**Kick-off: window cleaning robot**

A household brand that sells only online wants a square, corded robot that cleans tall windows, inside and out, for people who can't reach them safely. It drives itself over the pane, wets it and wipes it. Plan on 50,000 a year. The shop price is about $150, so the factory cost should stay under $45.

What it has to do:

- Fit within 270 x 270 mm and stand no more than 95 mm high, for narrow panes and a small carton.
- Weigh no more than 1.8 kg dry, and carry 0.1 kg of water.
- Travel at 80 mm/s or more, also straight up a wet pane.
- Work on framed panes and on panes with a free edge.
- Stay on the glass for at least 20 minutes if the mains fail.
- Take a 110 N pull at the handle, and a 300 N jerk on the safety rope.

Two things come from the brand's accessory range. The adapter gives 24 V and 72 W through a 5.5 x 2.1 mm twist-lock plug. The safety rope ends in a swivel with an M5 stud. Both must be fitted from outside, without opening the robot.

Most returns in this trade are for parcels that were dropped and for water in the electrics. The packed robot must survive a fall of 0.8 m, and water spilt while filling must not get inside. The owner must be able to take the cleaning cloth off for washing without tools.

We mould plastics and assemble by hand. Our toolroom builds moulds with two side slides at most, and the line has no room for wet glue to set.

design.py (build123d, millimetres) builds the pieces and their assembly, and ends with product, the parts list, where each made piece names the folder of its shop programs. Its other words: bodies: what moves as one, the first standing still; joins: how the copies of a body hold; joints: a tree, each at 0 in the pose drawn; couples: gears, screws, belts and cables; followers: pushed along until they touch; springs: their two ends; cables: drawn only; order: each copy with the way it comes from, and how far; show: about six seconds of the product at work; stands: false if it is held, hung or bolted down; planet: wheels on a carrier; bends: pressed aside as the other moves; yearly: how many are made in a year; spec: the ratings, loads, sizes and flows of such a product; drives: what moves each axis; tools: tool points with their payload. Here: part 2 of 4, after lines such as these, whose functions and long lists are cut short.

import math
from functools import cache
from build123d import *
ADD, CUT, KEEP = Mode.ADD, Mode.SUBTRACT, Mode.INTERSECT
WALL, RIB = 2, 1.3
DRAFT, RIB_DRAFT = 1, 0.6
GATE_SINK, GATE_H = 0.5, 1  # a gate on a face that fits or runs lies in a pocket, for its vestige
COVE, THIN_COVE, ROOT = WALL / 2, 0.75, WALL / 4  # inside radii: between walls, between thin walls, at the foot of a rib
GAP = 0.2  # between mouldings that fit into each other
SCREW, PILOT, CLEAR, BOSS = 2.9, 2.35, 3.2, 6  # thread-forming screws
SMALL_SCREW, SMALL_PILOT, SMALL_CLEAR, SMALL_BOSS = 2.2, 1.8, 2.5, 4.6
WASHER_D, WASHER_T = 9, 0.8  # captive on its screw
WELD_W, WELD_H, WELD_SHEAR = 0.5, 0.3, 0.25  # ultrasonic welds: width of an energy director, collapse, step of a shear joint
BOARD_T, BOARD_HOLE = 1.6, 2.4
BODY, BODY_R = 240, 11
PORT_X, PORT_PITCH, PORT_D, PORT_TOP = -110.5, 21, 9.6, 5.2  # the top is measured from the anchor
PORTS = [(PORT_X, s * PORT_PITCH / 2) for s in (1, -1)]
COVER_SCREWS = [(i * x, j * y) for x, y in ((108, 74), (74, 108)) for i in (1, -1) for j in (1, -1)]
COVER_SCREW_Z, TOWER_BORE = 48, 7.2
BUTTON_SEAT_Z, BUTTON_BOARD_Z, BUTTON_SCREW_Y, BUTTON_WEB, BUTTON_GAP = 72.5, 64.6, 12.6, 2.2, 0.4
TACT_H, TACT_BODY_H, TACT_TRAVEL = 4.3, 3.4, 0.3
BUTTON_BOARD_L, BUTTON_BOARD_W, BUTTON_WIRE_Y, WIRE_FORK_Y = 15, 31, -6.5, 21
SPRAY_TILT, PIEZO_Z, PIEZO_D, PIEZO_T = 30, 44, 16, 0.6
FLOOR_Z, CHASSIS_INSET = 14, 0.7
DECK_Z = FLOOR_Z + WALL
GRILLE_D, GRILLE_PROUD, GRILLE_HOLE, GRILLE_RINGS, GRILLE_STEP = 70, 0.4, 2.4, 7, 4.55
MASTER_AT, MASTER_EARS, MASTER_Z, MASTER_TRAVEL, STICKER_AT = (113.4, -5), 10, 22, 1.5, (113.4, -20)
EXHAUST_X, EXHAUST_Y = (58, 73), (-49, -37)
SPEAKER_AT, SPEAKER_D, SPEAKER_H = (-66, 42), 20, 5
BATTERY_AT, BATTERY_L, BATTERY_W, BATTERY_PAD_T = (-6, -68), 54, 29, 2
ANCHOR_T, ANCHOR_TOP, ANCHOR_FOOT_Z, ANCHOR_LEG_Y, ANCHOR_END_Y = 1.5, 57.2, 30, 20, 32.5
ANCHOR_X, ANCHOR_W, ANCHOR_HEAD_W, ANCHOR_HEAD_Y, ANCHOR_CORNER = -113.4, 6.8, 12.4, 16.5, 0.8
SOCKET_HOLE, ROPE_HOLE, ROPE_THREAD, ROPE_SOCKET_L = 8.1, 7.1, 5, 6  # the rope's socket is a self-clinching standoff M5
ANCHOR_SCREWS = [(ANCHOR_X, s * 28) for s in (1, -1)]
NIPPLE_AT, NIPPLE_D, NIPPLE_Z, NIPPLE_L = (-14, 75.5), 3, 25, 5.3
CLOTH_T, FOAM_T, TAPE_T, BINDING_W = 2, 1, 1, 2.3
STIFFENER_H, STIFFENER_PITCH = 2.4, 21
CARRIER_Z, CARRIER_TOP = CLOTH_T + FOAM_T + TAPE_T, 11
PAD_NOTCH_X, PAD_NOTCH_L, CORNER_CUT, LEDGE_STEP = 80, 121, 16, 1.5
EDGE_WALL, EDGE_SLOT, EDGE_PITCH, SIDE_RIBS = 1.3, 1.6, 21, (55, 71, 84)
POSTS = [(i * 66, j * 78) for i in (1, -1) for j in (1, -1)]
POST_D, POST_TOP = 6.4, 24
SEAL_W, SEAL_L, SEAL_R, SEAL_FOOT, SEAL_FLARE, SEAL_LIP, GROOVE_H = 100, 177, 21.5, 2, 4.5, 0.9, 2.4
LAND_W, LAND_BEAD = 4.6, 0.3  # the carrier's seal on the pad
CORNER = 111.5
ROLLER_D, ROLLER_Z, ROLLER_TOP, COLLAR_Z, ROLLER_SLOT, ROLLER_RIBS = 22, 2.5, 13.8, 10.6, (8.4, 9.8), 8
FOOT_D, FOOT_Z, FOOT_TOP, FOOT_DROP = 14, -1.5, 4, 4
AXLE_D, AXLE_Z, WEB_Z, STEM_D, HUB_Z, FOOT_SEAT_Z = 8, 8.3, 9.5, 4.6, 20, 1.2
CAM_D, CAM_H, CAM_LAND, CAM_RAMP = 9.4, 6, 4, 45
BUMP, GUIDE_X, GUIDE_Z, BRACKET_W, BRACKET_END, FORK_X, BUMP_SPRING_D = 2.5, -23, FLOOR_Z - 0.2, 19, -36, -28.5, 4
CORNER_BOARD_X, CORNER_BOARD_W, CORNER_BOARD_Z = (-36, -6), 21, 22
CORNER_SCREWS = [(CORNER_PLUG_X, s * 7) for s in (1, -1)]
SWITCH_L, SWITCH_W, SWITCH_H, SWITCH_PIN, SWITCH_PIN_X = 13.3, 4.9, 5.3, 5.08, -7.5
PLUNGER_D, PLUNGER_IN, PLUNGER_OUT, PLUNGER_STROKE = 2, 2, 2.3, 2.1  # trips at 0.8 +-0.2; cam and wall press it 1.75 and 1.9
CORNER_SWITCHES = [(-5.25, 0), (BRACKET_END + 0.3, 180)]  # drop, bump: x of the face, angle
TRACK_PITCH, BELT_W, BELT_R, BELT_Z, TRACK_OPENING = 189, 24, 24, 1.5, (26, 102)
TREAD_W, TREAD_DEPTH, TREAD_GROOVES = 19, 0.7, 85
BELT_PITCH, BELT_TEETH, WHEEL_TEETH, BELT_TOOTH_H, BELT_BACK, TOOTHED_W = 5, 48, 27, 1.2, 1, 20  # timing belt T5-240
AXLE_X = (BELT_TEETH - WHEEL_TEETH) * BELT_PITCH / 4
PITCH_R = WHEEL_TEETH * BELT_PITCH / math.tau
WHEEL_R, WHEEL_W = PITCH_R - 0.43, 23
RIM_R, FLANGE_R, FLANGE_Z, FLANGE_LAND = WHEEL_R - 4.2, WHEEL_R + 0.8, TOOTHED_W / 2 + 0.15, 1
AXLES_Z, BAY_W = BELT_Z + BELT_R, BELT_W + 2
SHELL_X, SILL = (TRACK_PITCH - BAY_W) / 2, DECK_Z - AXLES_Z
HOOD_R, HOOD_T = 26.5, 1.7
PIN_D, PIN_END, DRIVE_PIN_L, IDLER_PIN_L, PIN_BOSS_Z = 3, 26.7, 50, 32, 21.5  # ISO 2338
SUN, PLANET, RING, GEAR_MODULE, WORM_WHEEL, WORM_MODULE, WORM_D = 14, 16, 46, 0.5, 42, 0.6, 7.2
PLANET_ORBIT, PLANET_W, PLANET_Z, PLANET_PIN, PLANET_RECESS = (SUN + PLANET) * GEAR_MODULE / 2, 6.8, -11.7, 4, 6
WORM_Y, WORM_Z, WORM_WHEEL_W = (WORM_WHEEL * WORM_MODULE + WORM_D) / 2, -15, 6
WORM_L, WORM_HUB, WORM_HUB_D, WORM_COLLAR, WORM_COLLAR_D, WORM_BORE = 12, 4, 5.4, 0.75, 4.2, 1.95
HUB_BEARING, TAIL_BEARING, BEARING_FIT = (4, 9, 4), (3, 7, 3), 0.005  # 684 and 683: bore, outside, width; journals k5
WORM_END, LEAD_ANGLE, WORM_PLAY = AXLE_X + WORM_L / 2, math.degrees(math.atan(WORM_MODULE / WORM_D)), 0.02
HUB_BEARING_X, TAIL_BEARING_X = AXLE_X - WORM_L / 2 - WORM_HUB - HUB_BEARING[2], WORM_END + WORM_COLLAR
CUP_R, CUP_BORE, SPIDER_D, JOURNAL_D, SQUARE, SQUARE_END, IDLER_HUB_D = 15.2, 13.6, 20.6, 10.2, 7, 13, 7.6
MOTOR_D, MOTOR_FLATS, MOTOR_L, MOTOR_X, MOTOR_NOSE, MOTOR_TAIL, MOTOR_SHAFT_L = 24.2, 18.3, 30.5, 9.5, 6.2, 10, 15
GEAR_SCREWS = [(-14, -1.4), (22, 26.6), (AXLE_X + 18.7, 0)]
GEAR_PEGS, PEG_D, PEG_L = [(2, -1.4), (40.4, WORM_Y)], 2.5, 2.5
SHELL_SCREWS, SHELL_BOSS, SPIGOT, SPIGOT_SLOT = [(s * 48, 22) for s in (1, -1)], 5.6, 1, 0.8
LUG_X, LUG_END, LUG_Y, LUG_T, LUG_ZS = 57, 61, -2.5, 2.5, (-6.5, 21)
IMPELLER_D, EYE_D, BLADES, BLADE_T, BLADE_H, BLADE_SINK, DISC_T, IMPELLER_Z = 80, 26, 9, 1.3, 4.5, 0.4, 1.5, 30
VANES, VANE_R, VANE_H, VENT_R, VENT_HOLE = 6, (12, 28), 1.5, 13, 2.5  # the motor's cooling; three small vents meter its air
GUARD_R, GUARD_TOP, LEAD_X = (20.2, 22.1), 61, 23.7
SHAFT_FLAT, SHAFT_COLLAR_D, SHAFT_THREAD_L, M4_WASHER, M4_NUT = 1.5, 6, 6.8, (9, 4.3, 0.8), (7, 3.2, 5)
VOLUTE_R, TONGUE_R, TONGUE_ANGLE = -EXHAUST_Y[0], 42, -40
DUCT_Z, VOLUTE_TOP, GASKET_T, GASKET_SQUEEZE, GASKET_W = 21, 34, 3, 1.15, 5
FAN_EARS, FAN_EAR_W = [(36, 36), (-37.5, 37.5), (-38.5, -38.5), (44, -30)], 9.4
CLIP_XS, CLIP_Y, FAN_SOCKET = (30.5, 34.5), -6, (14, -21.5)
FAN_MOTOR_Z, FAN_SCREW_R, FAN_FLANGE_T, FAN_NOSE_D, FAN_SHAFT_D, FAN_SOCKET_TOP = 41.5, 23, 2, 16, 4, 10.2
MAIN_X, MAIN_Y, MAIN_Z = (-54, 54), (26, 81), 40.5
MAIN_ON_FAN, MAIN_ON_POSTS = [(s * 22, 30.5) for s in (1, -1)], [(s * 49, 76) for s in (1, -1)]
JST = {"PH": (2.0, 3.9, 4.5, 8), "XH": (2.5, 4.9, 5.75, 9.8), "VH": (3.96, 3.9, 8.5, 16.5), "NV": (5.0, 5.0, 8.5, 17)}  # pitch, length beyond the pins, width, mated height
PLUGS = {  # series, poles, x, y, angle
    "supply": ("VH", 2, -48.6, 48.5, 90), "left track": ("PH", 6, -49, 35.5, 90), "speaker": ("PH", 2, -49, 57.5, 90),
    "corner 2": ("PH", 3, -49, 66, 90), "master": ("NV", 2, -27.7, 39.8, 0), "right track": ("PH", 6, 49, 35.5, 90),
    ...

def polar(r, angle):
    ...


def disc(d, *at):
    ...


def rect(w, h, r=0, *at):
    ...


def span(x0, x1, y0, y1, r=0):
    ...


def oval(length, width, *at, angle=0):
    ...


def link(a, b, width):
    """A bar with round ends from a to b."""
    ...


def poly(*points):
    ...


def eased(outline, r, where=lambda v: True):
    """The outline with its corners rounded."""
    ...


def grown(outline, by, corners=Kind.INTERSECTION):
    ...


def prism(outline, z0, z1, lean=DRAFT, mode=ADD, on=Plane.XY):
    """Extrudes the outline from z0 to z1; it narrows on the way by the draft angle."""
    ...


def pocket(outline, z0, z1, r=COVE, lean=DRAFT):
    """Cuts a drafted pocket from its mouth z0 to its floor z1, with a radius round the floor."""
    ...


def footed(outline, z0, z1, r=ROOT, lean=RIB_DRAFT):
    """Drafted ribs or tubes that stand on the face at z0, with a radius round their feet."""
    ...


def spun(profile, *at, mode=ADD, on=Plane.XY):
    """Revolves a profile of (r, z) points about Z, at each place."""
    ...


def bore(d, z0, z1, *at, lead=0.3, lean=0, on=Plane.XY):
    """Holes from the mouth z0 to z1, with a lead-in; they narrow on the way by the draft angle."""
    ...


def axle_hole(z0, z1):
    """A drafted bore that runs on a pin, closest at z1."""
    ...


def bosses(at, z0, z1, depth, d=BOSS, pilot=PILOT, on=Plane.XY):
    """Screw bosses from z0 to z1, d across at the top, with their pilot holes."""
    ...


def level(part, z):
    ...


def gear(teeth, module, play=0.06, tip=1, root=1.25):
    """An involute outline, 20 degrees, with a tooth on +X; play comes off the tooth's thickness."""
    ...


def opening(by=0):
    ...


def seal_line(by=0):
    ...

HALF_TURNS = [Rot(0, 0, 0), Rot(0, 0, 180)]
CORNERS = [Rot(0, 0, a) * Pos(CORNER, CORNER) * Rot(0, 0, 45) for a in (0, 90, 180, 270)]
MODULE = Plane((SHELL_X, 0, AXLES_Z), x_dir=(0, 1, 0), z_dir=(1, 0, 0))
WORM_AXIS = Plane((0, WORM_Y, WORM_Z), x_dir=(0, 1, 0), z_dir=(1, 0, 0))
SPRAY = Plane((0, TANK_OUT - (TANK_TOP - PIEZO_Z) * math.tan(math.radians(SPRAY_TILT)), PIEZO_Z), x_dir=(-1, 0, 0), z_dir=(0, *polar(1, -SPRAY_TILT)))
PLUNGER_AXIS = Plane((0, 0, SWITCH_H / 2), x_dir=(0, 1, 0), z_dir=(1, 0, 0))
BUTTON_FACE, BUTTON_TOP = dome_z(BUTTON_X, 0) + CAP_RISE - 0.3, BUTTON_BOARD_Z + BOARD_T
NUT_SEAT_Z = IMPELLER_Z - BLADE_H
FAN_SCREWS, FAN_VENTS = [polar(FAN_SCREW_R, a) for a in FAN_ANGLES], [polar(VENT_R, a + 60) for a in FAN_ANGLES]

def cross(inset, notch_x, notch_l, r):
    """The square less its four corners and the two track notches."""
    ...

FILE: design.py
def make_carrier():
    plate, notch_x, notch_l = CARRIER_Z + WALL, (TRACK_PITCH - TRACK_OPENING[0]) / 2, TRACK_OPENING[1]
    outline, edge = cross(0, notch_x, notch_l, 1.2), 2 * EDGE_WALL + EDGE_SLOT
    ledges = rect(BODY, PAD_NOTCH_L, 0, *[(s * (PAD_NOTCH_X + BODY / 2), 0) for s in (1, -1)])
    with BuildPart() as p:
        prism(outline, CARRIER_TOP, CARRIER_Z)
        tray = cross(EDGE_WALL + 0.2, notch_x, notch_l, 0) & rect(BODY - 2 * edge, BODY - 2 * edge)
        prism(tray + rect(2 * notch_x + 2, notch_l + 2 * EDGE_WALL + 0.4), CARRIER_TOP, plate, mode=CUT)
        prism(grown(ledges, 1.5) & outline & rect(BODY - edge, BODY) - rect(BODY, notch_l + 1), plate, plate + LEDGE_STEP, 0)
        prism(ledges - rect(2 * notch_x + 1, notch_l - 3), CARRIER_Z, CARRIER_Z + LEDGE_STEP, 0, CUT)
        prism(oval(9, 2.4, *[(i * x, j * (notch_l + PAD_NOTCH_L) / 4) for x in (91.5, 107) for i in (1, -1) for j in (1, -1)]), CARRIER_Z, plate + LEDGE_STEP, 0, CUT)
        # A ribbed slot runs behind the edge
        line, end = BODY / 2 - edge / 2, CORNER - CORNER_CUT - 1.6
        long_ribs, short_ribs = [-end, *[(k - 3.5) * EDGE_PITCH for k in range(8)], end], [notch_l / 2 + 1, *SIDE_RIBS, end]
        slots = [rect(b - a - 1.1, EDGE_SLOT, 0, ((a + b) / 2, line), ((a + b) / 2, -line)) for a, b in zip(long_ribs, long_ribs[1:])]
        slots += [rect(EDGE_SLOT, b - a - 1.1, 0, *[(i * line, j * (a + b) / 2) for i in (1, -1) for j in (1, -1)]) for a, b in zip(short_ribs, short_ribs[1:])]
        prism(Sketch() + slots, CARRIER_TOP, plate + LEDGE_STEP, mode=CUT)
        # A land as high as the tapes shuts the chamber off from them, and its bead presses the pad's foam by 30%
        prism(opening(LAND_W), CARRIER_Z, CARRIER_Z - TAPE_T)
        prism(opening(LAND_W - 0.5) - opening(BINDING_W + 0.6), CARRIER_Z - TAPE_T, CARRIER_Z - TAPE_T - LAND_BEAD, 20)
        prism(opening() + disc(TOWER_BORE, *COVER_SCREWS), CARRIER_Z - TAPE_T, plate, -DRAFT, CUT)
        # Ribs that keep the plate flat, groove for the seal, and guide posts
        inner, reach = SEAL_L / 2 + SEAL_FOOT + SEAL_FLARE + 5, BODY / 2 - edge + 0.3
        ribs = [span(x - RIB / 2, x + RIB / 2, s * inner, s * reach) for x in long_ribs[2:-2] if abs(x) < 40 for s in (1, -1)]
        ribs += [rect(2 * end - 6, RIB, 0, (0, s * (inner + RIB / 2))) for s in (1, -1)]
        prism(Sketch() + ribs, plate, plate + STIFFENER_H)
        prism(seal_line(SEAL_FOOT + RIB) - seal_line(-RIB), plate, plate + GROOVE_H)
        prism(seal_line(SEAL_FOOT) - seal_line(), plate + GROOVE_H, plate, 0, CUT)
        prism(disc(POST_D + 0.2, *POSTS), plate, POST_TOP, RIB_DRAFT)
        chamfer(level(p, POST_TOP), 0.5)
        bore(PILOT, POST_TOP, POST_TOP - 10, *POSTS, lean=RIB_DRAFT)
        prism(disc(POST_D - 3, *POSTS), CARRIER_Z, POST_TOP - 11.5, mode=CUT)
    return p.part


def make_seal():
    """A lip that leans outward, so that the room's air presses it on the chassis. It is drawn 0.3 into
    the chassis and bends further as the carrier floats in; the groove squeezes its foot by a sixth."""
    plate, x = CARRIER_Z + WALL, SEAL_W / 2
    root, tip = plate + GROOVE_H + 0.4, FLOOR_Z + 0.3
    with BuildPart() as p:
        section = poly((x - GAP, plate), (x + SEAL_FOOT + GAP, plate), (x + SEAL_FOOT + GAP, root), (x + SEAL_FOOT + SEAL_FLARE, tip - 0.6), (x + SEAL_FOOT + SEAL_FLARE, tip),
                       (x + SEAL_FOOT + SEAL_FLARE - 0.7, tip), (x + SEAL_FOOT - SEAL_LIP - 0.3, root + 0.2), (x - GAP, root + 0.2))
        sweep(Plane.XZ * section.face(), seal_line().wire())
    return p.part


def pad_outline(inset):
    return cross(inset, PAD_NOTCH_X, PAD_NOTCH_L, 2) - opening(inset)


def make_pad():
    with BuildPart() as p:
        prism(pad_outline(BINDING_W), 0, CLOTH_T, 0)
    return p.part


def make_pad_back():
    with BuildPart() as p:
        prism(pad_outline(BINDING_W), 0, FOAM_T, 0)
    return p.part


def make_hook_tape():
    """Either half of the hook-and-loop tape between carrier and pad."""
    with BuildPart() as p:
        prism(pad_outline(1) - opening(LAND_W + 0.5) - disc(TOWER_BORE, *COVER_SCREWS), 0, TAPE_T / 2, 0)
    return p.part


def make_outer_binding():
    with BuildPart() as p:
        prism(cross(0.3, PAD_NOTCH_X, PAD_NOTCH_L, 2) - cross(BINDING_W, PAD_NOTCH_X, PAD_NOTCH_L, 2), 0, CLOTH_T + FOAM_T, 0)
        fillet(level(p, 0), 0.7)
    return p.part


def make_inner_binding():
    with BuildPart() as p:
        prism(opening(BINDING_W) - opening(), 0, CLOTH_T + FOAM_T, 0)
        fillet(level(p, 0), 0.7)
    return p.part


# ---------------------------------------------------------------- corner sensors
def make_roller():
    r, room, axle = ROLLER_D / 2, FOOT_D / 2 + GAP, AXLE_D / 2 + 0.12
    with BuildPart() as p:
        spun([(room + 0.05, ROLLER_Z), (r, ROLLER_Z), (r, COLLAR_Z - 0.3), (r - 0.3, COLLAR_Z), (r - 0.9, COLLAR_Z + 0.1), (r - 0.9, COLLAR_Z + 0.9), (r - 0.3, COLLAR_Z + 1), (r, COLLAR_Z + 1.3),
              (r, ROLLER_TOP - 0.9), (r - 0.9, ROLLER_TOP), (r - 2.6, ROLLER_TOP), (r - 2.8, WEB_Z + WALL), (axle + 1.7, WEB_Z + WALL), (axle + 1.6, ROLLER_TOP),
              (axle + 0.3, ROLLER_TOP), (axle, ROLLER_TOP - 0.3), (axle, WEB_Z), (room - 0.05, WEB_Z)])
        fillet(level(p, ROLLER_Z).sort_by(SortBy.LENGTH)[-1], 0.7)
        ribs = [Rot(0, 0, k * 360 / ROLLER_RIBS) * rect(ROLLER_D, 1.2) for k in range(ROLLER_RIBS // 2)]
        prism(disc(2 * ROLLER_SLOT[1]) - disc(2 * ROLLER_SLOT[0]) - ribs, ROLLER_Z, ROLLER_Z + 5.5, mode=CUT)
    return p.part


def make_foot():
    """Inside the roller its rim steps in, for the gate."""
    r, stem, rim, top = FOOT_D / 2, STEM_D / 2, FOOT_Z + 3.6, HUB_Z + CAM_H - 1.5
    with BuildPart() as p:
        with BuildSketch(Plane.XZ):
            with BuildLine():
                TangentArc((0, FOOT_Z), (r, rim), tangent=(1, 0))
                Polyline((r, rim), (r, FOOT_TOP - GATE_H), (r - GATE_SINK, FOOT_TOP - GATE_H), (r - GATE_SINK, FOOT_TOP), (r - 1.8, FOOT_TOP), (r - 1.9, rim + 0.4),
                         (AXLE_D / 2 + 0.2, FOOT_SEAT_Z), (stem + 0.1, FOOT_SEAT_Z), (stem - 0.12, top), (0, top), (0, FOOT_Z))
            make_face()
        revolve(axis=Axis.Z)
        prism(rect(STEM_D + 1.7, 1.2) + rect(1.2, STEM_D + 1.7), FOOT_SEAT_Z, AXLE_Z - FOOT_DROP)  # they centre the spring and stop on the axle
        bore(SMALL_PILOT, top, top - 6.5, lean=RIB_DRAFT)
    return p.part


def make_bracket():
    """Slides along the diagonal on the chassis, greased. Its hollow axle carries the roller and guides the foot."""
    nose, half, fork = AXLE_D / 2 + 0.4, BRACKET_W / 2, BUMP_SPRING_D / 2 + 0.25
    outline = disc(2 * nose) + poly(polar(nose, 45), (nose * math.sqrt(2) - half, half), (BRACKET_END, half), (BRACKET_END, -half), (nose * math.sqrt(2) - half, -half), polar(nose, -45))
    with BuildPart() as p:
        prism(outline, DECK_Z, DECK_Z + WALL)
        prism(span(BRACKET_END + 0.02, FORK_X + 1.5, -fork - 1.5, fork + 1.5), DECK_Z + WALL, CORNER_BOARD_Z - 1.4)
        prism(span(BRACKET_END - 1, FORK_X, -fork, fork), DECK_Z, CORNER_BOARD_Z, -RIB_DRAFT, CUT)
        prism(disc(2 * nose - 0.4), DECK_Z + WALL, HUB_Z)
        spun([(0, DECK_Z), (AXLE_D / 2, DECK_Z), (AXLE_D / 2 - 0.07, AXLE_Z + 0.3), (AXLE_D / 2 - 0.3, AXLE_Z), (0, AXLE_Z)])
        prism(disc(STEM_D + 0.35), AXLE_Z, HUB_Z, RIB_DRAFT, CUT)
        prism(disc(BOSS - 0.8, (GUIDE_X, 0)), DECK_Z + WALL, HUB_Z)
        bosses([(GUIDE_X, 0)], DECK_Z, GUIDE_Z, HUB_Z - GUIDE_Z, BOSS - 0.3)
        bosses(CORNER_SCREWS, DECK_Z + WALL, CORNER_BOARD_Z, CORNER_BOARD_Z - DECK_Z, SMALL_BOSS, SMALL_PILOT)
    return p.part


def make_cam():
    """Screwed on the foot's stem: it keeps the foot in, and presses the drop switch while there is glass."""
    socket, top, tip = STEM_D / 2 - 0.02, CAM_H - 1.5, CAM_D / 2 - (CAM_H - CAM_LAND) * math.tan(math.radians(CAM_RAMP))
    with BuildPart() as p:
        spun([(socket + 0.2, 0), (CAM_D / 2, 0), (CAM_D / 2, CAM_LAND), (tip, CAM_H), (SMALL_CLEAR / 2, CAM_H), (SMALL_CLEAR / 2, top), (socket, top), (socket, 0.2)])
    return p.part


def switch_pins():
    return [(Pos(x, 0) * Rot(0, 0, a) * Pos(SWITCH_PIN_X, k * SWITCH_PIN)).position for x, a in CORNER_SWITCHES for k in (-1, 0, 1)]


def make_corner_board():
    with BuildPart() as p:
        prism(span(*CORNER_BOARD_X, -CORNER_BOARD_W / 2, CORNER_BOARD_W / 2, 1.5) - disc(BOARD_HOLE, *CORNER_SCREWS) - disc(1.2, *switch_pins()), 0, BOARD_T, 0)
    return p.part


def make_microswitch():
    """A sealed switch with right-angle pins, lying on its side; the plunger's face is at x = 0."""
    with BuildPart() as p:
        prism(span(-SWITCH_W, 0, -SWITCH_L / 2, SWITCH_L / 2), 0, SWITCH_H, 0)
        prism(disc(PLUNGER_D + 0.1), 0, -PLUNGER_IN - PLUNGER_STROKE, 0, CUT, PLUNGER_AXIS)
        pins = [(SWITCH_PIN_X, k * SWITCH_PIN) for k in (-1, 0, 1)]
        prism(disc(0.9, *pins), SWITCH_H / 2, -BOARD_T - 1, 0)
        prism(Sketch() + [span(x - 0.5, -SWITCH_W, y - 0.5, y + 0.5) for x, y in pins], SWITCH_H / 2, SWITCH_H / 2 + 0.4, 0)
    return p.part


def make_plunger():
    with BuildPart() as p:
        prism(disc(PLUNGER_D), -PLUNGER_IN, PLUNGER_OUT, 0)
        fillet(level(p, PLUNGER_OUT), PLUNGER_D / 2 - 0.05)
    return p.part


# ---------------------------------------------------------------- track module
def track_places(count, r, length=None):
    """Evenly spaced places round both wheels, clockwise from the top of the drive wheel; y points outward."""
    places, turn, run = [], math.pi * r, 2 * AXLE_X
    for k in range(count):
        back, s = divmod(k * 2 * (turn + run) / count, turn + run)
        here = Pos(AXLE_X, 0) * Rot(0, 0, -math.degrees(s / r)) if s <= turn else Pos(AXLE_X - (s - turn), 0) * Rot(0, 0, 180)
        places.append(Rot(0, 0, 180 * back) * here)
    return places


def stadium(r):
    return oval(2 * (AXLE_X + r), 2 * r)


def make_belt():
    tip = WHEEL_R - BELT_TOOTH_H
    tooth = poly((-1.4, WHEEL_R + 0.2), (-0.9, tip), (0.9, tip), (1.4, WHEEL_R + 0.2))  # T5
    with BuildPart() as p:
        prism(stadium(WHEEL_R + BELT_BACK) - stadium(WHEEL_R), -TOOTHED_W / 2, TOOTHED_W / 2, 0)
        prism(Sketch() + [at * tooth for at in track_places(BELT_TEETH, PITCH_R)], -TOOTHED_W / 2, TOOTHED_W / 2, 0)
    return p.part


def make_tread():
    """Vulcanised on the back of the belt, whose cords take the pull. Its edges lie over the wheels' flanges."""
    back = BELT_R - TREAD_DEPTH
    groove = span(-0.35, 0.35, back - 0.2, BELT_R + 1)
    with BuildPart() as p:
        prism(stadium(back) - stadium(WHEEL_R + BELT_BACK), -BELT_W / 2, BELT_W / 2, 0)
        fillet([e for f in p.faces().filter_by(Axis.Z) for e in f.outer_wire().edges()], 0.6)
        prism(stadium(BELT_R) - stadium(back - 0.1) - [at * groove for at in track_places(TREAD_GROOVES, BELT_R)], -TREAD_W / 2, TREAD_W / 2, 0)
    return p.part


def wheel(hub, side):
    """Toothed rim with a flange on one side, middle web, ribs and hub, with the middle of the belt at z = 0 and a gap on +Y.
    The drive wheel's flange is inboard and the idler's outboard: they keep the tread 0.65 clear of shells and chassis."""
    low, half = WHEEL_R - BELT_TOOTH_H - 0.25, WHEEL_W / 2
    corners = [polar(r, 90 + (k + d) * 360 / WHEEL_TEETH) for k in range(WHEEL_TEETH) for r, d in ((WHEEL_R, -0.31), (low, -0.22), (low, 0.22), (WHEEL_R, 0.31))]
    pockets = disc(2 * RIM_R) - disc(hub) - [Rot(0, 0, 60 * k) * rect(2 * WHEEL_R, RIB) for k in range(3)]
    with BuildPart() as p:
        prism(poly(*corners), side * FLANGE_Z, -side * half, RIB_DRAFT)
        spun([(r, side * z) for r, z in ((0, FLANGE_Z), (WHEEL_R + 0.2, FLANGE_Z), (FLANGE_R, half - FLANGE_LAND), (FLANGE_R, half), (0, half))])
        pocket(eased(pockets, COVE), -WHEEL_W / 2, -WALL / 2, THIN_COVE)
        pocket(disc(2 * RIM_R), WHEEL_W / 2, WALL / 2)
        footed(disc(IDLER_HUB_D), WALL / 2, PIN_BOSS_Z - BAY_W / 2 - GAP, COVE, DRAFT)
        axle_hole(PIN_BOSS_Z - BAY_W / 2 - GAP, 0)
        axle_hole(-WHEEL_W / 2, 0)
    return p.part


def make_drive_wheel():
    with BuildPart() as p:
        add(wheel(JOURNAL_D + 2, -1))
        prism(rect(SQUARE + 0.15, SQUARE + 0.15, 0.6), -WHEEL_W / 2, SQUARE_END - BAY_W / 2 - WALL / 2, RIB_DRAFT, CUT)
    return p.part


def make_idler():
    with BuildPart() as p:
        add(wheel(IDLER_HUB_D, 1))
    return p.part


def tail_seat(by=0):
    half = TAIL_BEARING[1] / 2 + WALL + by
    return span(WORM_END + 1, GEAR_PEGS[1][0] + BOSS / 2 + by, WORM_Y - half, WORM_Y + half, 3)


def gear_case(by=0, ears=False):
    """Outline of the case round gears, worm and motor."""
    half = MOTOR_D / 2 + 1.9 + by
    shape = disc(2 * (CUP_R + by), (AXLE_X, 0)) + span(MOTOR_X - MOTOR_L - 1.9 - by, MOTOR_X + 1.9 + by, WORM_Y - half, WORM_Y + half, 2)
    shape += span(0, WORM_END + 3.4 + by, WORM_Y - half, WORM_Y + 6.6 + by, 2)
    if ears:
        shape += [link(at, to, BOSS + 0.2 + 2 * by) for at, to in zip(GEAR_SCREWS, ((GEAR_SCREWS[0][0], 6), (GEAR_SCREWS[1][0], WORM_Y), (AXLE_X, 0)))]
        shape += tail_seat(by) + link(GEAR_PEGS[0], (GEAR_PEGS[0][0], 6), BOSS + 2 * by)
    return shape


def gear_rooms():
    """The motor's room and the worm's, as outlines."""
    half = MOTOR_D / 2 + 0.15
    saddle = span(0, HUB_BEARING_X + HUB_BEARING[2] + 1.5, WORM_Y - HUB_BEARING[1] / 2 - 1.7, BODY)
    return span(MOTOR_X - MOTOR_L - 0.15, MOTOR_X + 0.1, WORM_Y - half, WORM_Y + half, 0.9), span(MOTOR_X + 1.7, WORM_END + 0.55, WORM_Y - 9, WORM_Y + 4.8, 0.9) - saddle


def half_bores():
    """Seats for the motor's two bosses and the worm's two bearings, half in each side of the case. Each bearing takes the thrust of one direction on a shoulder."""
    wall, near, lip, far = WORM_END + 0.5, HUB_BEARING_X - 0.05, HUB_BEARING_X + HUB_BEARING[2] + GAP, TAIL_BEARING_X + TAIL_BEARING[2] + 0.05
    steps = ((MOTOR_TAIL + GAP, MOTOR_X - MOTOR_L - 3, MOTOR_X - MOTOR_L), (MOTOR_NOSE + 0.1, MOTOR_X, near), (HUB_BEARING[1], near, lip), (HUB_BEARING[1] - 1.6, lip, lip + 1.3),
             (WORM_D + 2.2, lip + 1.3, wall), (TAIL_BEARING[1], wall, far), (TAIL_BEARING[1] - 1.6, far, far + 0.6))
    for d, x0, x1 in steps:
        prism(disc(d), x0, x1, 0, CUT, WORM_AXIS)

def shell_outline():
    """The side plate that both shells share."""
    end, (x, y) = AXLE_X + HOOD_R, SHELL_SCREWS[0]
    plate = eased(span(-end, end, SILL, HOOD_R), end - x, lambda v: v.Y > 0)
    return plate + span(-LUG_END, LUG_END, SILL, LUG_Y + LUG_T) - rect(2 * BOSS + 4, -2 * SILL + 2 * LUG_Y, 0, (LUG_END + 0.2, SILL), (-LUG_END - 0.2, SILL))


def lugs(z0, z1, z):
    """A lug at each end, from the plate at z0 to z1, slotted for the screw at z."""
    for s in (1, -1):
        lug, x = span(s * (AXLE_X + HOOD_R - 0.6), s * (LUG_END - 0.1), LUG_Y, LUG_Y + LUG_T), s * LUG_X
        prism(lug, z, z0, -RIB_DRAFT)
        prism(lug, z, z1, RIB_DRAFT)
        slot = disc(CLEAR, (x, z)) + poly((x - CLEAR / 2, z), (x + CLEAR / 2, z), (x + CLEAR / 2 + 0.1, z1 - 1), (x - CLEAR / 2 - 0.1, z1 - 1))
        prism(slot, 1 - LUG_Y, -LUG_Y - LUG_T - 1, 0, CUT, Plane.XZ)


def make_inner_shell():
    """Carries the gear case, with the ring gear moulded in."""
    motor_room, worm_room = gear_rooms()
    drive, idler = (AXLE_X, 0), (-AXLE_X, 0)
    with BuildPart() as p:
        plate = shell_outline() + gear_case(0.4, True)
        footed(eased(gear_case(0.14, True), ROOT + GAP), -WALL, WORM_Z)
        prism(plate, 0, WORM_Z, 0, KEEP)
        prism(plate, 0, -WALL, 0)
        pocket(motor_room, WORM_Z, -WALL, THIN_COVE, RIB_DRAFT)
        prism(worm_room - disc(2 * CUP_R, drive), WORM_Z, -WALL, RIB_DRAFT, CUT)
        footed(rect(RIB, MOTOR_D + 1, GAP * 2, (MOTOR_X - 6, WORM_Y), (MOTOR_X - MOTOR_L + 6, WORM_Y)), -WALL, WORM_Z + MOTOR_FLATS / 2 + 0.03, lean=DRAFT)
        prism(disc(2 * CUP_BORE, drive), WORM_Z, PLANET_Z, mode=CUT)
        half_bores()
        prism(span(WORM_END + 2.5, GEAR_PEGS[1][0] + 1, WORM_Y - 3.5, WORM_Y + 3.5, 1), 0, WORM_Z + TAIL_BEARING[1] / 2 + WALL, mode=CUT)
        prism(span(MOTOR_X + 1.9, HUB_BEARING_X + 2.3, WORM_Y - 4.4, WORM_Y + 4.6, 0.8), 0, WORM_Z + HUB_BEARING[1] / 2 + WALL, mode=CUT)
        bore(PEG_D + 0.05, WORM_Z, -WALL, GEAR_PEGS[0], lean=RIB_DRAFT)
        bore(PEG_D + 0.05, WORM_Z, WORM_Z + PEG_L + 1, GEAR_PEGS[1], lean=RIB_DRAFT)
        pocket(disc(2 * (RING / 2 - 0.8) * GEAR_MODULE, drive), PLANET_Z, -WALL, ROOT)
        prism(Pos(*drive) * Rot(0, 0, 180 / RING) * gear(RING, GEAR_MODULE, -0.19, 1.35, 0.62), PLANET_Z, PLANET_Z + PLANET_W + 0.4, RIB_DRAFT, CUT)
        prism(disc(JOURNAL_D + 4, drive) + disc(PIN_D + 5, idler), 0, 1.3)
        bore(JOURNAL_D + 0.25, -WALL, 1.3, drive)
        prism(disc(PIN_D + 4, idler), -WALL, PIN_END - IDLER_PIN_L - 1.6)
        bore(PIN_D, 1.3, PIN_END - IDLER_PIN_L - 0.1, idler)
        bore(PILOT, WORM_Z, -WALL, *GEAR_SCREWS, lean=RIB_DRAFT)
        # A round seat at the drive end centres one of the outer shell's bosses; a slot takes the other, and the scatter of their distance
        (fixed, free), seat = SHELL_SCREWS, SHELL_BOSS + 0.06
        slot = lambda d: oval(d + SPIGOT_SLOT, d, free)
        prism(disc(SHELL_BOSS + 2.4, fixed) + slot(SHELL_BOSS + 2.4), -WALL, -WALL - SPIGOT)
        bore(seat, 0, -SPIGOT, fixed)
        prism(slot(seat), 0, -SPIGOT, 0, CUT)
        prism(slot(seat + 0.6), 0, -0.3, 45, CUT)
        prism(disc(CLEAR, fixed) + slot(CLEAR), 0, -WALL - SPIGOT, 0, CUT)
        lugs(-WALL, LUG_ZS[0] - 4.5, LUG_ZS[0])
    return p.part


def make_outer_shell():
    """The hood over the belt and the outer plate with both pin seats."""
    arch = lambda r: (stadium(r) & span(-BODY, BODY, 0, BODY)) + span(-AXLE_X - r, AXLE_X + r, SILL - (r < HOOD_R), 0)
    axles, mid = [(AXLE_X, 0), (-AXLE_X, 0)], HOOD_R - HOOD_T / 2
    with BuildPart() as p:
        prism(shell_outline(), BAY_W, BAY_W + WALL, 0)
        prism(arch(HOOD_R) - arch(HOOD_R - HOOD_T), BAY_W, 0, RIB_DRAFT)
        fillet([e for e in level(p, BAY_W) if arch(HOOD_R - HOOD_T).wire().distance_to(e @ 0.5 - Vector(0, 0, BAY_W)) < 0.01], THIN_COVE)
        for x, y in SHELL_SCREWS:
            root = Vector(math.copysign(AXLE_X, x), 0)
            prism(link((x, y), root + (Vector(x, y) - root).normalized() * (mid + 0.3), 1.8), BAY_W, 0, RIB_DRAFT)
        bosses(SHELL_SCREWS, BAY_W, -SPIGOT, 9, SHELL_BOSS)
        prism(disc(BOSS - 2.8, *SHELL_SCREWS), BAY_W + WALL, 11, RIB_DRAFT, CUT)
        prism(disc(PIN_D + 4.4, *axles), BAY_W, PIN_BOSS_Z)
        bore(PIN_D, PIN_BOSS_Z, PIN_END + 0.1, *axles)
        lugs(BAY_W, LUG_ZS[1] - 4.5, LUG_ZS[1])
    return p.part


def make_gear_cover():
    motor_room, worm_room = gear_rooms()
    drive, roof, flat = (AXLE_X, 0), WORM_Z - 4.9, WORM_Z - MOTOR_FLATS / 2 - 0.03
    with BuildPart() as p:
        prism(gear_case(0, True), WORM_Z, WORM_Z - 2.5, 0)
        prism(gear_case(), WORM_Z - 2.5, roof - WALL)
        prism(tail_seat(-0.4) & span(0, TAIL_BEARING_X + TAIL_BEARING[2] + 2.4, 0, BODY), WORM_Z - 2.5, WORM_Z - TAIL_BEARING[1] / 2 - WALL)
        prism(gear_case() & span(-BODY, MOTOR_X + 1.9, WORM_Y - MOTOR_D / 2 - 1.9, BODY), WORM_Z - 2.5, flat - WALL)
        pocket(motor_room, WORM_Z, flat, THIN_COVE, RIB_DRAFT)
        pocket(eased(worm_room + disc(2 * CUP_BORE, drive), 0.9), WORM_Z, roof, THIN_COVE, RIB_DRAFT)
        half_bores()
        prism(disc(PIN_D + 4.4, drive), roof, WORM_Z - WORM_WHEEL_W / 2 - GAP)
        prism(disc(PIN_D + 4.4, drive), roof - WALL, PIN_END - DRIVE_PIN_L - 1.6)
        bore(PIN_D, WORM_Z - WORM_WHEEL_W / 2 - GAP, PIN_END - DRIVE_PIN_L - 0.1, drive)
        prism(disc(CLEAR, *GEAR_SCREWS), WORM_Z, WORM_Z - 2.5, 0, CUT)
        r, tip = PEG_D / 2, WORM_Z + PEG_L  # pegs that bring the half bores in line
        spun([(0, WORM_Z), (r, WORM_Z), (r - 0.03, tip - 0.4), (r - 0.4, tip), (0, tip)], *GEAR_PEGS)
    return p.part


def make_planet_carrier():
    face = PLANET_Z + PLANET_W + 0.15
    with BuildPart() as p:
        prism(disc(SPIDER_D), -WALL - 0.15, face)
        prism(disc(PLANET_PIN, *[polar(PLANET_ORBIT, 120 * k) for k in range(3)]), face, PLANET_Z, 0)
        chamfer(level(p, PLANET_Z), 0.3)
        prism(disc(JOURNAL_D), -WALL - 0.15, (BAY_W - WHEEL_W) / 2, RIB_DRAFT)
        prism(rect(SQUARE + 0.15, SQUARE + 0.15, 0.6), (BAY_W - WHEEL_W) / 2, SQUARE_END - 1.5, RIB_DRAFT)
        chamfer(p.faces().sort_by(Axis.Z)[-1].edges(), 0.3)
        axle_hole(SQUARE_END - 1.5, face)
    return p.part


def make_planet():
    with BuildPart() as p:
        prism(gear(PLANET, GEAR_MODULE), 0, PLANET_W, 0)
        bore(PLANET_PIN + 0.2, PLANET_W, 0)
        prism(disc(PLANET_RECESS), 0, GATE_SINK, 0, CUT)  # the gate lies in it
    return p.part


def make_worm_wheel(hobbed=True):
    """Worm wheel and sun in one. Its teeth are right-hand helical, at the worm's lead angle of 4.8 degrees."""
    low, high = WORM_Z - WORM_WHEEL_W / 2, WORM_Z + WORM_WHEEL_W / 2
    twist = math.degrees(WORM_WHEEL_W * math.tan(math.radians(LEAD_ANGLE)) / (WORM_WHEEL * WORM_MODULE / 2))
    with BuildPart() as p:
        teeth = Pos(0, 0, low) * Rot(0, 0, -twist / 2) * gear(WORM_WHEEL, WORM_MODULE, WORM_PLAY).face()
        if hobbed:
            add(Solid.extrude_linear_with_rotation(teeth, (0, 0, low), (0, 0, WORM_WHEEL_W), twist))
        else:
            prism(disc((WORM_WHEEL + 2) * WORM_MODULE), low, high, RIB_DRAFT)
        prism(disc((WORM_WHEEL - 2.5) * WORM_MODULE - 3.6) - disc(PIN_D + 4.4), low, high - 2.2, mode=CUT)
        prism(gear(SUN, GEAR_MODULE), high, PLANET_Z + PLANET_W, 0)
        axle_hole(PLANET_Z + PLANET_W, low)
    return p.part


WORM_LEAD, WORM_DEPTH = math.pi * WORM_MODULE, 2.25 * WORM_MODULE
DRILL_POINT = 0.18  # length of a 140 degree point, in diameters
WORM_GROOVE = WORM_LEAD / 2 + 0.08 - 2.5 * WORM_MODULE * math.tan(math.radians(20))  # width at the root
WORM_BORE_L = MOTOR_X + MOTOR_SHAFT_L - HUB_BEARING_X  # the motor's shaft is pressed to the bottom
WORM_RELIEF, WORM_RELIEF_L = 2.2, HUB_BEARING[2] + 1  # the shaft is free under the journal, so that it doesn't swell the bearing


def make_worm():
    """One right-hand start; the middle of the thread is at z = 0 and the hub points down."""
    top, half = WORM_D / 2 + WORM_MODULE, WORM_L / 2
    hub, tail = (HUB_BEARING[0] + BEARING_FIT) / 2, (TAIL_BEARING[0] + BEARING_FIT) / 2
    start, end = HUB_BEARING_X - AXLE_X, half + WORM_COLLAR + TAIL_BEARING[2]
    low, flare = top - WORM_DEPTH, (WORM_DEPTH + 0.1) * math.tan(math.radians(20))
    with BuildPart() as p:
        spun([(0, start), (hub - 0.2, start), (hub, start + 0.2), (hub, -half - WORM_HUB), (WORM_HUB_D / 2, -half - WORM_HUB), (WORM_HUB_D / 2, -half), (top, -half), (top, half),
              (WORM_COLLAR_D / 2, half), (WORM_COLLAR_D / 2, half + WORM_COLLAR), (tail, half + WORM_COLLAR), (tail, end), (0, end)])
        with BuildLine():
            path = Helix(WORM_LEAD, WORM_LEAD, WORM_D / 2)
        section = Plane.XZ * poly((low, -WORM_GROOVE / 2), (top + 0.1, -WORM_GROOVE / 2 - flare), (top + 0.1, WORM_GROOVE / 2 + flare), (low, WORM_GROOVE / 2))
        turn = sweep(section, path, is_frenet=True, mode=Mode.PRIVATE)
        for k in range(-4, 4):
            add(Pos(0, 0, k * WORM_LEAD) * turn, mode=CUT)
        for d, depth in ((WORM_RELIEF, WORM_RELIEF_L), (WORM_BORE, WORM_BORE_L)):
            spun([(0, start), (d / 2, start), (d / 2, start + depth), (0, start + depth + DRILL_POINT * d)], mode=CUT)
    return p.part


def make_track_motor():
    """A can with two flats, its face at z = 0, and the encoder board with its socket on the tail."""
    flats = rect(MOTOR_D + 1, MOTOR_FLATS)
    with BuildPart() as p:
        prism(disc(MOTOR_D) & flats, -MOTOR_L, 0, 0)
        chamfer(level(p, 0) + level(p, -MOTOR_L), 0.6)
        prism(disc(MOTOR_NOSE), 0, 1.6, 0)
        prism(disc(MOTOR_TAIL), -MOTOR_L, -MOTOR_L - 2.6, 0)
        prism(disc(20) & flats, -MOTOR_L - 2.6, -MOTOR_L - 3.8, 0)
        prism(rect(13.9, 4.5, 0, (0, -6.8)) + rect(2, 3, 0, (6.5, 1), (0, 6.5)), -MOTOR_L - 3.8, -MOTOR_L - 8, 0)
        prism(disc(2.1), 1.6, -MOTOR_L - 3.8, 0, CUT)
        prism(disc(MOTOR_FLATS - 3), -2, 3 - MOTOR_L, 0, CUT)
    return p.part


def make_track_rotor():
    """Shaft, armature and encoder magnet of the track motor."""
    r, end = MOTOR_FLATS / 2 - 1.9, -MOTOR_L - 4.2
    with BuildPart() as p:
        spun([(0, MOTOR_SHAFT_L), (0.8, MOTOR_SHAFT_L), (1, MOTOR_SHAFT_L - 0.3), (1, -2.1), (2, -2.1), (2, -4), (r, -4), (r, 8 - MOTOR_L), (2.6, 8 - MOTOR_L), (2.6, 3.1 - MOTOR_L), (1, 3.1 - MOTOR_L),
              (1, end), (4, end), (4, end - 2.5), (0, end - 2.5)])
    return p.part


# ---------------------------------------------------------------- fan, all of it
def spiral(by=0):
    """Opens counter-clockwise from the tongue to the outlet."""
    points = [polar(TONGUE_R + by + (VOLUTE_R - TONGUE_R) * k / 4, TONGUE_ANGLE + (270 - TONGUE_ANGLE) * k / 4) for k in range(5)]
    with BuildSketch() as s:
        with BuildLine():
            start, heading = points[-1], (-1, 0)
            for end in (*points[-2::-1], (0, -TONGUE_R - by)):
                start, heading = end, TangentArc(start, end, tangent=heading) % 1
            Line(start, points[-1])
        make_face()
    return s.sketch


def volute(by=0):
    """The spiral and the duct that runs from it along +X to the exhaust."""
    return eased(spiral(by) + span(0, EXHAUST_X[1] + by, -VOLUTE_R - by, EXHAUST_Y[1] + by), 1 + by, lambda v: v.X > 1)


def fan_flange():
    *round_spiral, (x, y) = FAN_EARS
    ears = [link(at, Vector(at).normalized() * (TONGUE_R - WALL), FAN_EAR_W) for at in round_spiral]
    return volute(WALL) + ears + link((x, y), (x - FAN_EAR_W, y - FAN_EAR_W / 2), FAN_EAR_W) + link((x, y), (x, y - FAN_EAR_W), FAN_EAR_W - 1)


def make_fan_duct():
    """The floor of the volute, with the inlet eye, a skirt that stands on the gasket, and the exhaust chimney."""
    top, exhaust = DUCT_Z + WALL, lambda by: span(EXHAUST_X[0] - by, EXHAUST_X[1] - 1.3 + by, EXHAUST_Y[0] + 1.3 - by, EXHAUST_Y[1] - 1.3 + by, 1 + by)
    with BuildPart() as p:
        prism(fan_flange(), top, DUCT_Z)
        prism(spiral(-0.15) - spiral(-1.3) - span(-5, BODY, -BODY, -20), top, top + 0.9, 0)
        prism(disc(GRILLE_D + GASKET_W + 2.2) - disc(GRILLE_D + GASKET_W - 1.8), DUCT_Z, DECK_Z + GASKET_T - GASKET_SQUEEZE)
        prism(exhaust(2.9) - exhaust(1.3), DUCT_Z, DECK_Z)
        prism(exhaust(0) + disc(EYE_D + 3.4) + disc(BOSS + 2 * GAP, *FAN_EARS), DUCT_Z, top, 0, CUT)
    return p.part


def make_fan_housing():
    low, top = DUCT_Z + WALL, VOLUTE_TOP + WALL
    with BuildPart() as p:
        prism(fan_flange(), low, low + WALL, 0)
        prism(volute(WALL), low + WALL, top)
        fillet(level(p, top), ROOT + WALL)
        pocket(volute(), low, VOLUTE_TOP, THIN_COVE)
        prism(disc(FAN_NOSE_D + 3.4), top, FAN_MOTOR_Z)
        bore(FAN_NOSE_D + 0.25, FAN_MOTOR_Z, VOLUTE_TOP, lead=0.5, lean=RIB_DRAFT)
        prism(Sketch() + [link(Vector(at).normalized() * (FAN_NOSE_D / 2 + 1.2), at, RIB) for at in FAN_SCREWS], top, FAN_MOTOR_Z - 0.5)
        # A guard keeps the leads off the rotor and two posts hold them; cooling air comes down inside it to the vents
        gaps = [link((0, 0), Vector(at) * 1.5, 8.6) for at in FAN_SCREWS] + [span(0, 30, -30, FAN_SOCKET[1] + 10.3)]
        guard = disc(2 * GUARD_R[1]) - disc(2 * GUARD_R[0]) - gaps + rect(1.8, 5, 0, *[(s * (LEAD_X + 2.4), 0) for s in (1, -1)])
        footed(eased(guard, ROOT + GAP), top, GUARD_TOP)
        prism(disc(VENT_HOLE, *FAN_VENTS), VOLUTE_TOP, top, 0, CUT)
        bosses(FAN_SCREWS, top, FAN_MOTOR_Z, 6.5)
        bosses(MAIN_ON_FAN, top, MAIN_Z, 5.5, SMALL_BOSS + 0.4, SMALL_PILOT)
        teeth = (CLIP_XS[0] - 2, CLIP_XS[0] + 2, CLIP_XS[1] + 2)  # combs for the harnesses
        prism(rect(1.2, 5, 0, *[(s * x, CLIP_Y) for x in teeth for s in (1, -1)]), top, top + 5)
        prism(disc(CLEAR, *FAN_EARS), low, low + WALL, 0, CUT)
    return p.part


def blades(by=0):
    """Backward-curved blades for a counter-clockwise wheel."""
    with BuildSketch() as s:
        with BuildLine(mode=Mode.PRIVATE):
            spine = ThreePointArc(polar(EYE_D / 2 + 2, 0), polar((EYE_D + IMPELLER_D) / 4, -42), polar(IMPELLER_D / 2 - 1.6, -70))
        with PolarLocations(0, BLADES):
            SlotArc(spine, BLADE_T + 2 * by)
    return s.sketch


def flatted(d):
    return disc(d) - span(-d, -SHAFT_FLAT - (d - FAN_SHAFT_D) / 2, -d, d)


def make_impeller():
    """Keyed by the shaft's flat, and clamped between its collar and a lock nut. The vanes on its back pump the motor's cooling air."""
    with BuildPart() as p:
        prism(disc(IMPELLER_D), 0, DISC_T, 0)
        prism(blades(), 0, -BLADE_H - BLADE_SINK)
        prism(disc(FAN_SHAFT_D + 5), 0, -BLADE_H, 4)
        fillet([e for wire in p.faces().filter_by(Axis.Z).sort_by(Axis.Z)[-2].inner_wires() for e in wire.edges()], THIN_COVE)
        prism(Sketch() + [Rot(0, 0, 360 * k / VANES) * span(*VANE_R, -RIB / 2, RIB / 2) for k in range(VANES)], DISC_T, DISC_T + VANE_H)
        prism(disc(SHAFT_COLLAR_D + 5) - disc(SHAFT_COLLAR_D + 0.4), DISC_T, DISC_T + VANE_H)
        prism(flatted(FAN_SHAFT_D + 0.02), DISC_T, -BLADE_H, 0, CUT)
        bore(FAN_SHAFT_D + 0.02, DISC_T, DISC_T - 0.4)
    return p.part


def make_shroud():
    """Its stepped grooves locate the blades and make a shear joint with them; its collar runs in the inlet eye. Its rim outside the blades is the stock for balancing."""
    r, top = EYE_D / 2, -BLADE_H
    with BuildPart() as p:
        spun([(r + 0.8, top), (IMPELLER_D / 2, top), (IMPELLER_D / 2, top - DISC_T), (r + 1.2, top - DISC_T), (r + 1.15, top - 4), (r - 0.05, top - 4), (r, top - 0.8)])
        prism(blades(), top, top - BLADE_SINK, 0, CUT)
        prism(blades(-WELD_SHEAR), top, top - BLADE_SINK - WELD_H, 0, CUT)
    return p.part


def make_fan_motor():
    """Bearing tube, flange, driver board and wound stator of an outer-rotor motor; the flange stands on z = 0."""
    with BuildPart() as p:
        prism(disc(30) + [link((0, 0), at, 7) for at in FAN_SCREWS] - disc(CLEAR, *FAN_SCREWS), 0, FAN_FLANGE_T, 0)
        prism(disc(FAN_NOSE_D), VOLUTE_TOP - FAN_MOTOR_Z, 3.5, 0)
        prism(disc(39) + rect(14, 12, 1, (FAN_SOCKET[0], FAN_SOCKET[1] + 3.5)), 3.5, 4.7, 0)
        prism(rect(12.4, 4.5, 0, FAN_SOCKET), 4.7, FAN_SOCKET_TOP, 0)
        prism(disc(12), 4.7, 17, 0)
        prism(disc(28) - [Rot(0, 0, 40 * k) * span(8, 15, -0.8, 0.8) for k in range(9)], 7.5, 15.5, 0)
        prism(disc(FAN_SHAFT_D + 0.1), VOLUTE_TOP - FAN_MOTOR_Z, 17, 0, CUT)
    return p.part


def make_fan_rotor():
    r, end, collar = FAN_SHAFT_D / 2, NUT_SEAT_Z - SHAFT_THREAD_L - FAN_MOTOR_Z, IMPELLER_Z + DISC_T - FAN_MOTOR_Z
    with BuildPart() as p:
        spun([(0, end), (r - 0.3, end), (r, end + 0.3), (r, 17.1), (5, 17.1), (5, 17.8), (14.5, 17.8), (14.5, 6.5), (17.5, 6.5), (17.5, 18), (16.3, 19.2), (4, 19.2), (4, 20.5), (0, 20.5)])
        prism(disc(4.5, *[polar(10, 60 * k) for k in range(6)]), 17, 20, 0, CUT)
        prism(disc(SHAFT_COLLAR_D), collar, VOLUTE_TOP - FAN_MOTOR_Z - 0.3, 0)
        prism(span(-r, -SHAFT_FLAT, -r, r), end, collar, 0, CUT)
    return p.part


def make_lock_nut():
    flats, hexagon, high = M4_NUT
    with BuildPart() as p:
        with BuildSketch():
            RegularPolygon(flats / 2, 6, major_radius=False)
        extrude(amount=hexagon)
        prism(disc(flats - 0.4), hexagon, high, 15)
        prism(disc(FAN_SHAFT_D), 0, high, 0, CUT)
    return p.part


def make_gasket():
    with BuildPart() as p:  # drawn free; the duct squeezes it by 38%, and by 25% or more when the floor gives
        prism(disc(GRILLE_D + 2 * GASKET_W) - disc(GRILLE_D), 0, GASKET_T, 0)
    return p.part


# ---------------------------------------------------------------- anchor, electrics and standard parts
def make_anchor():
    """A steel bridge on the chassis that takes the push of the plug, and passes the rope's pull to the cover."""
    t, top, foot, y = ANCHOR_T, ANCHOR_TOP, ANCHOR_FOOT_Z, ANCHOR_LEG_Y
    with BuildPart() as p:
        with BuildSketch(Plane.YZ.offset(ANCHOR_X)):
            with BuildLine():
                FilletPolyline(*[(u, z) for u, z in ((-ANCHOR_END_Y, foot + t / 2), (-y, foot + t / 2), (-y, top - t / 2), (y, top - t / 2), (y, foot + t / 2), (ANCHOR_END_Y, foot + t / 2))], radius=1.5 * t)
                offset(amount=t / 2, kind=Kind.ARC)
            make_face()
            Rectangle(2 * ANCHOR_END_Y, BODY, mode=KEEP)
        extrude(amount=ANCHOR_W / 2, both=True)
        chamfer(p.edges().filter_by(Axis.Z).filter_by(lambda e: abs(e.center().Y) > ANCHOR_END_Y - 0.1), ANCHOR_CORNER)
        x = ANCHOR_X - ANCHOR_W / 2
        head = span(x, x + ANCHOR_HEAD_W, -ANCHOR_HEAD_Y, ANCHOR_HEAD_Y) + span(x, x + ANCHOR_W, 1.5 * t - y, y - 1.5 * t)
        head = eased(eased(head, 3, lambda v: v.X > PORT_X + 3), ANCHOR_CORNER, lambda v: abs(v.Y) < ANCHOR_HEAD_Y + 0.1)
        prism(head, top - t, top, 0)
        prism(disc(SOCKET_HOLE, PORTS[0]) + disc(ROPE_HOLE, PORTS[1]) + disc(CLEAR, *ANCHOR_SCREWS), top, foot, 0, CUT)
    return p.part


def make_rope_bush():
    """Pushed on the rope's socket, it fills the port round it."""
    r, grip, lip = PORT_D / 2 - GAP, ROPE_HOLE / 2 - 0.1, ROPE_SOCKET_L - ANCHOR_T
    with BuildPart() as p:
        spun([(grip - 0.2, PORT_TOP), (r - 0.6, PORT_TOP), (r - 0.05, PORT_TOP - 0.6), (r, 0), (grip + 0.3, 0), (grip, 0.3), (grip - 0.04, lip), (grip - 0.5, lip)])
    return p.part


def make_socket():
    """Barrel socket 5.5 x 2.1 with an M8 x 0.75 body. The plug's two lugs pass the slots in its mouth and lock with a twist."""
    with BuildPart() as p:
        prism(disc(PORT_D - 2 * GAP), 0, PORT_TOP, 0)
        chamfer(level(p, PORT_TOP), 0.5)
        prism(disc(8), 0, -4.6, 0)
        prism(disc(5.7) - disc(2), PORT_TOP, -3.8, 0, CUT)
        prism(rect(7.4, 1.6) - disc(4), PORT_TOP, PORT_TOP - 1.5, 0, CUT)
        prism(disc(7.6) - disc(4), PORT_TOP - 1.5, PORT_TOP - 3, 0, CUT)
        prism(rect(0.5, 2, 0, (-2.6, 1.6), (-2.6, -1.6)), -4.6, -8, 0)
    return p.part


def make_socket_nut():
    with BuildPart() as p:
        with BuildSketch():
            RegularPolygon(5, 6, major_radius=False, rotation=30)
            Circle(4, mode=CUT)
        extrude(amount=-2)
    return p.part


def make_main_board():
    with BuildPart() as p:
        power_pins = [Vector(x, y) + Vector(polar(s * JST[series][0] / 2, a)) for series, _, x, y, a in (PLUGS["supply"], PLUGS["master"]) for s in (1, -1)]
        prism(span(*MAIN_X, *MAIN_Y, 3) - disc(BOARD_HOLE, *MAIN_ON_FAN, *MAIN_ON_POSTS) - disc(1.7, *power_pins), 0, BOARD_T, 0)
    return p.part


def make_button_board():
    with BuildPart() as p:
        prism(rect(BUTTON_BOARD_L, BUTTON_BOARD_W, 3) - disc(BOARD_HOLE, (0, BUTTON_SCREW_Y), (0, -BUTTON_SCREW_Y)), 0, BOARD_T, 0)
    return p.part


def make_plug(series, poles):
    """A JST socket with its keyed plug in it."""
    pitch, more, width, height = JST[series]
    length = (poles - 1) * pitch + more
    with BuildPart() as p:
        prism(rect(length, width), 0, height - 2, 0)
        prism(rect(length - 1.4, width - 1.2) + rect(length - 3, 1, 0, (0, width / 2 - 0.8)), height - 2, height, 0)
    return p.part


def make_tact_switch():
    with BuildPart() as p:  # 6 x 6 x 4.3
        prism(rect(6, 6, 0.3), 0, TACT_BODY_H, 0)
        prism(rect(0.7, 9, 0, (2.25, 0), (-2.25, 0)), 0, 0.3, 0)
        prism(disc(3.6), TACT_BODY_H, 2 - TACT_TRAVEL, 0, CUT)
    return p.part


def make_tact_plunger():
    with BuildPart() as p:
        prism(disc(3.5), 2, TACT_H, 0)
    return p.part


def make_master_switch():
    """A latching push switch that hangs on two ears at z = 0."""
    with BuildPart() as p:
        prism(rect(6.4, 13), DECK_Z - MASTER_Z, 5, 0)
        prism(oval(2 * MASTER_EARS + 5, 5, angle=90) - disc(SMALL_CLEAR, (0, MASTER_EARS), (0, -MASTER_EARS)), 0, 1.2, 0)
        prism(rect(2.4, 0.5, 0, (0, 2.5), (0, -2.5)), 5, 8, 0)
        prism(oval(8.2, 5.8, angle=90), DECK_Z - MASTER_Z, DECK_Z - MASTER_Z + 2 + MASTER_TRAVEL, 0, CUT)
    return p.part


def make_master_knob():
    with BuildPart() as p:
        prism(oval(8, 5.6, angle=90), FLOOR_Z - MASTER_TRAVEL - MASTER_Z, DECK_Z - MASTER_Z + 2, 0)
        fillet(level(p, FLOOR_Z - MASTER_TRAVEL - MASTER_Z), 0.6)
    return p.part


def make_battery():
    with BuildPart() as p:  # four 14500 cells and their protection board in a sleeve
        prism(rect(BATTERY_W, BATTERY_W, 7, (0, BATTERY_W / 2)), -BATTERY_L / 2, BATTERY_L / 2, 0, on=Plane.YZ)
        chamfer(p.edges().group_by(Axis.X)[0] + p.edges().group_by(Axis.X)[-1], 0.8)
    return p.part


def make_battery_pad():
    with BuildPart() as p:
        prism(rect(BATTERY_L - 4, BATTERY_W - 6, 2), 0, BATTERY_PAD_T, 0)
    return p.part


def make_speaker():
    r = SPEAKER_D / 2
    with BuildPart() as p:
        spun([(0, 1.2), (r - 1.5, 0.6), (r - 1.5, 0), (r, 0), (r, 2.4), (r - 4, 3.2), (r - 4, SPEAKER_H), (0, SPEAKER_H)])
    return p.part


SENSOR_H, SENSOR_PORT = 3.5, 6


def make_pressure_sensor():
    with BuildPart() as p:  # XGZP6859, hanging under the board
        prism(rect(7, 7), 0, -SENSOR_H, 0)
        prism(disc(NIPPLE_D + 0.2) - disc(1), -SENSOR_H, -SENSOR_H - SENSOR_PORT)
    return p.part


def make_pressure_tube():
    with BuildPart() as p:
        prism(disc(4.5) - disc(2.5), 0, MAIN_Z - SENSOR_H - NIPPLE_Z, 0)
    return p.part


def make_atomiser():
    """A piezo ring on a perforated steel disc."""
    with BuildPart() as p:
        prism(disc(PIEZO_D), 0, PIEZO_T, 0)
        prism(disc(7.8), PIEZO_T, 0.15, 0, CUT)
    return p.part


def make_ring(outer, inner, height):
    with BuildPart() as p:
        prism(disc(outer) - disc(inner), 0, height, 0)
    return p.part


def make_push_ring():
    with BuildPart() as p:  # its claws bite into the axle
        add(make_ring(13, AXLE_D - 0.22, 0.25))
        prism(Sketch() + [Rot(0, 0, 60 * k) * rect(10.6, 0.8) for k in range(3)], 0, 0.25, 0, CUT)
    return p.part


def make_pin(length):
    r = PIN_D / 2
    with BuildPart() as p:
        spun([(0, 0), (r - 0.3, 0), (r, 0.3), (r, length - 0.3), (r - 0.3, length), (0, length)])
    return p.part


def make_inner_ring(d, outside, width):
    return make_ring(d + 0.325 * (outside - d), d, width)


def make_outer_ring(d, outside, width):
    """With the bearing's two shields."""
    land = 0.325 * (outside - d)
    with BuildPart() as p:
        add(make_ring(outside, outside - land, width))
        prism(disc(outside - land) - disc(d + land + 0.1), 0.3, width - 0.3, 0)
    return p.part


def make_screw(d, length):
    r, head, high = d / 2, round(0.95 * d, 2), round(0.83 * d, 2)
    with BuildPart() as p:
        spun([(0, -length), (0.1 * d, -length), (r, 0.8 * d - length), (r, 0), (head, 0), (head, 0.55 * high), (0.65 * head, high), (0, high)])
        prism(rect(d, 0.2 * d) + rect(0.2 * d, d), high, 0.35 * high, 0, CUT)
    return p.part


def make_washer_screw(length):
    """A tapping screw with its captive washer, which bears at z = 0."""
    with BuildPart() as p:
        prism(disc(WASHER_D), 0, WASHER_T, 0)
        add(Pos(0, 0, WASHER_T) * make_screw(SCREW, length))
    return p.part


# Coil springs: wire, outside diameter, active coils, free length, fitted length
SPRINGS = {
    "Carrier spring": (0.6, 9.5, 3, 12, FLOOR_Z - CARRIER_Z - WALL),
    "Bump spring": (0.3, BUMP_SPRING_D, 8, 15, FORK_X - BRACKET_END + BUMP),
    "Foot spring": (0.35, 7.4, 3, 13, AXLE_Z - FOOT_SEAT_Z),
    "Button spring": (0.4, 5.2, 2, 5.8, BUTTON_FACE - BUTTON_WEB - BUTTON_TOP - TACT_BODY_H),
}


def make_spring(name):
    wire, outer, _, _, fitted = SPRINGS[name]
    return make_ring(outer, outer - 2 * wire, fitted)


# ---------------------------------------------------------------- places
PANE = Pos(0, 0, CORNER + ROLLER_D / 2) * Rot(90, 0, 0)
FLIP = Rot(180, 0, 0)
ENDS = [PANE * turn for turn in HALF_TURNS]  # front, rear
TRACKS = [end * MODULE.location for end in ENDS]  # right, left
SPRAYS = [end * SPRAY.location for end in ENDS]
SENSORS = [PANE * corner for corner in CORNERS]
PLANETS = [Pos(AXLE_X, 0) * Pos(*polar(PLANET_ORBIT, a), PLANET_Z) * Rot(0, 0, 180 / PLANET + a * (1 + SUN / PLANET)) for a in (0, 120, 240)]
SWITCHES = [Pos(x, 0, CORNER_BOARD_Z + BOARD_T) * Rot(0, 0, a) for x, a in CORNER_SWITCHES]
PLUNGERS = [c * place * PLUNGER_AXIS.location for c in SENSORS for place in SWITCHES]
MAIN_TOP, BATTERY_Z = MAIN_Z + BOARD_T, DECK_Z + BATTERY_PAD_T

def main_plugs(series, poles):
    return [PANE * Pos(x, y, MAIN_TOP) * Rot(0, 0, a) for s, n, x, y, a in PLUGS.values() if (s, n) == (series, poles)]


if __name__ == "__main__":
    screw, motor_screw, long_screw = [make_screw(SCREW, length) for length in (9.5, 8, 13)]
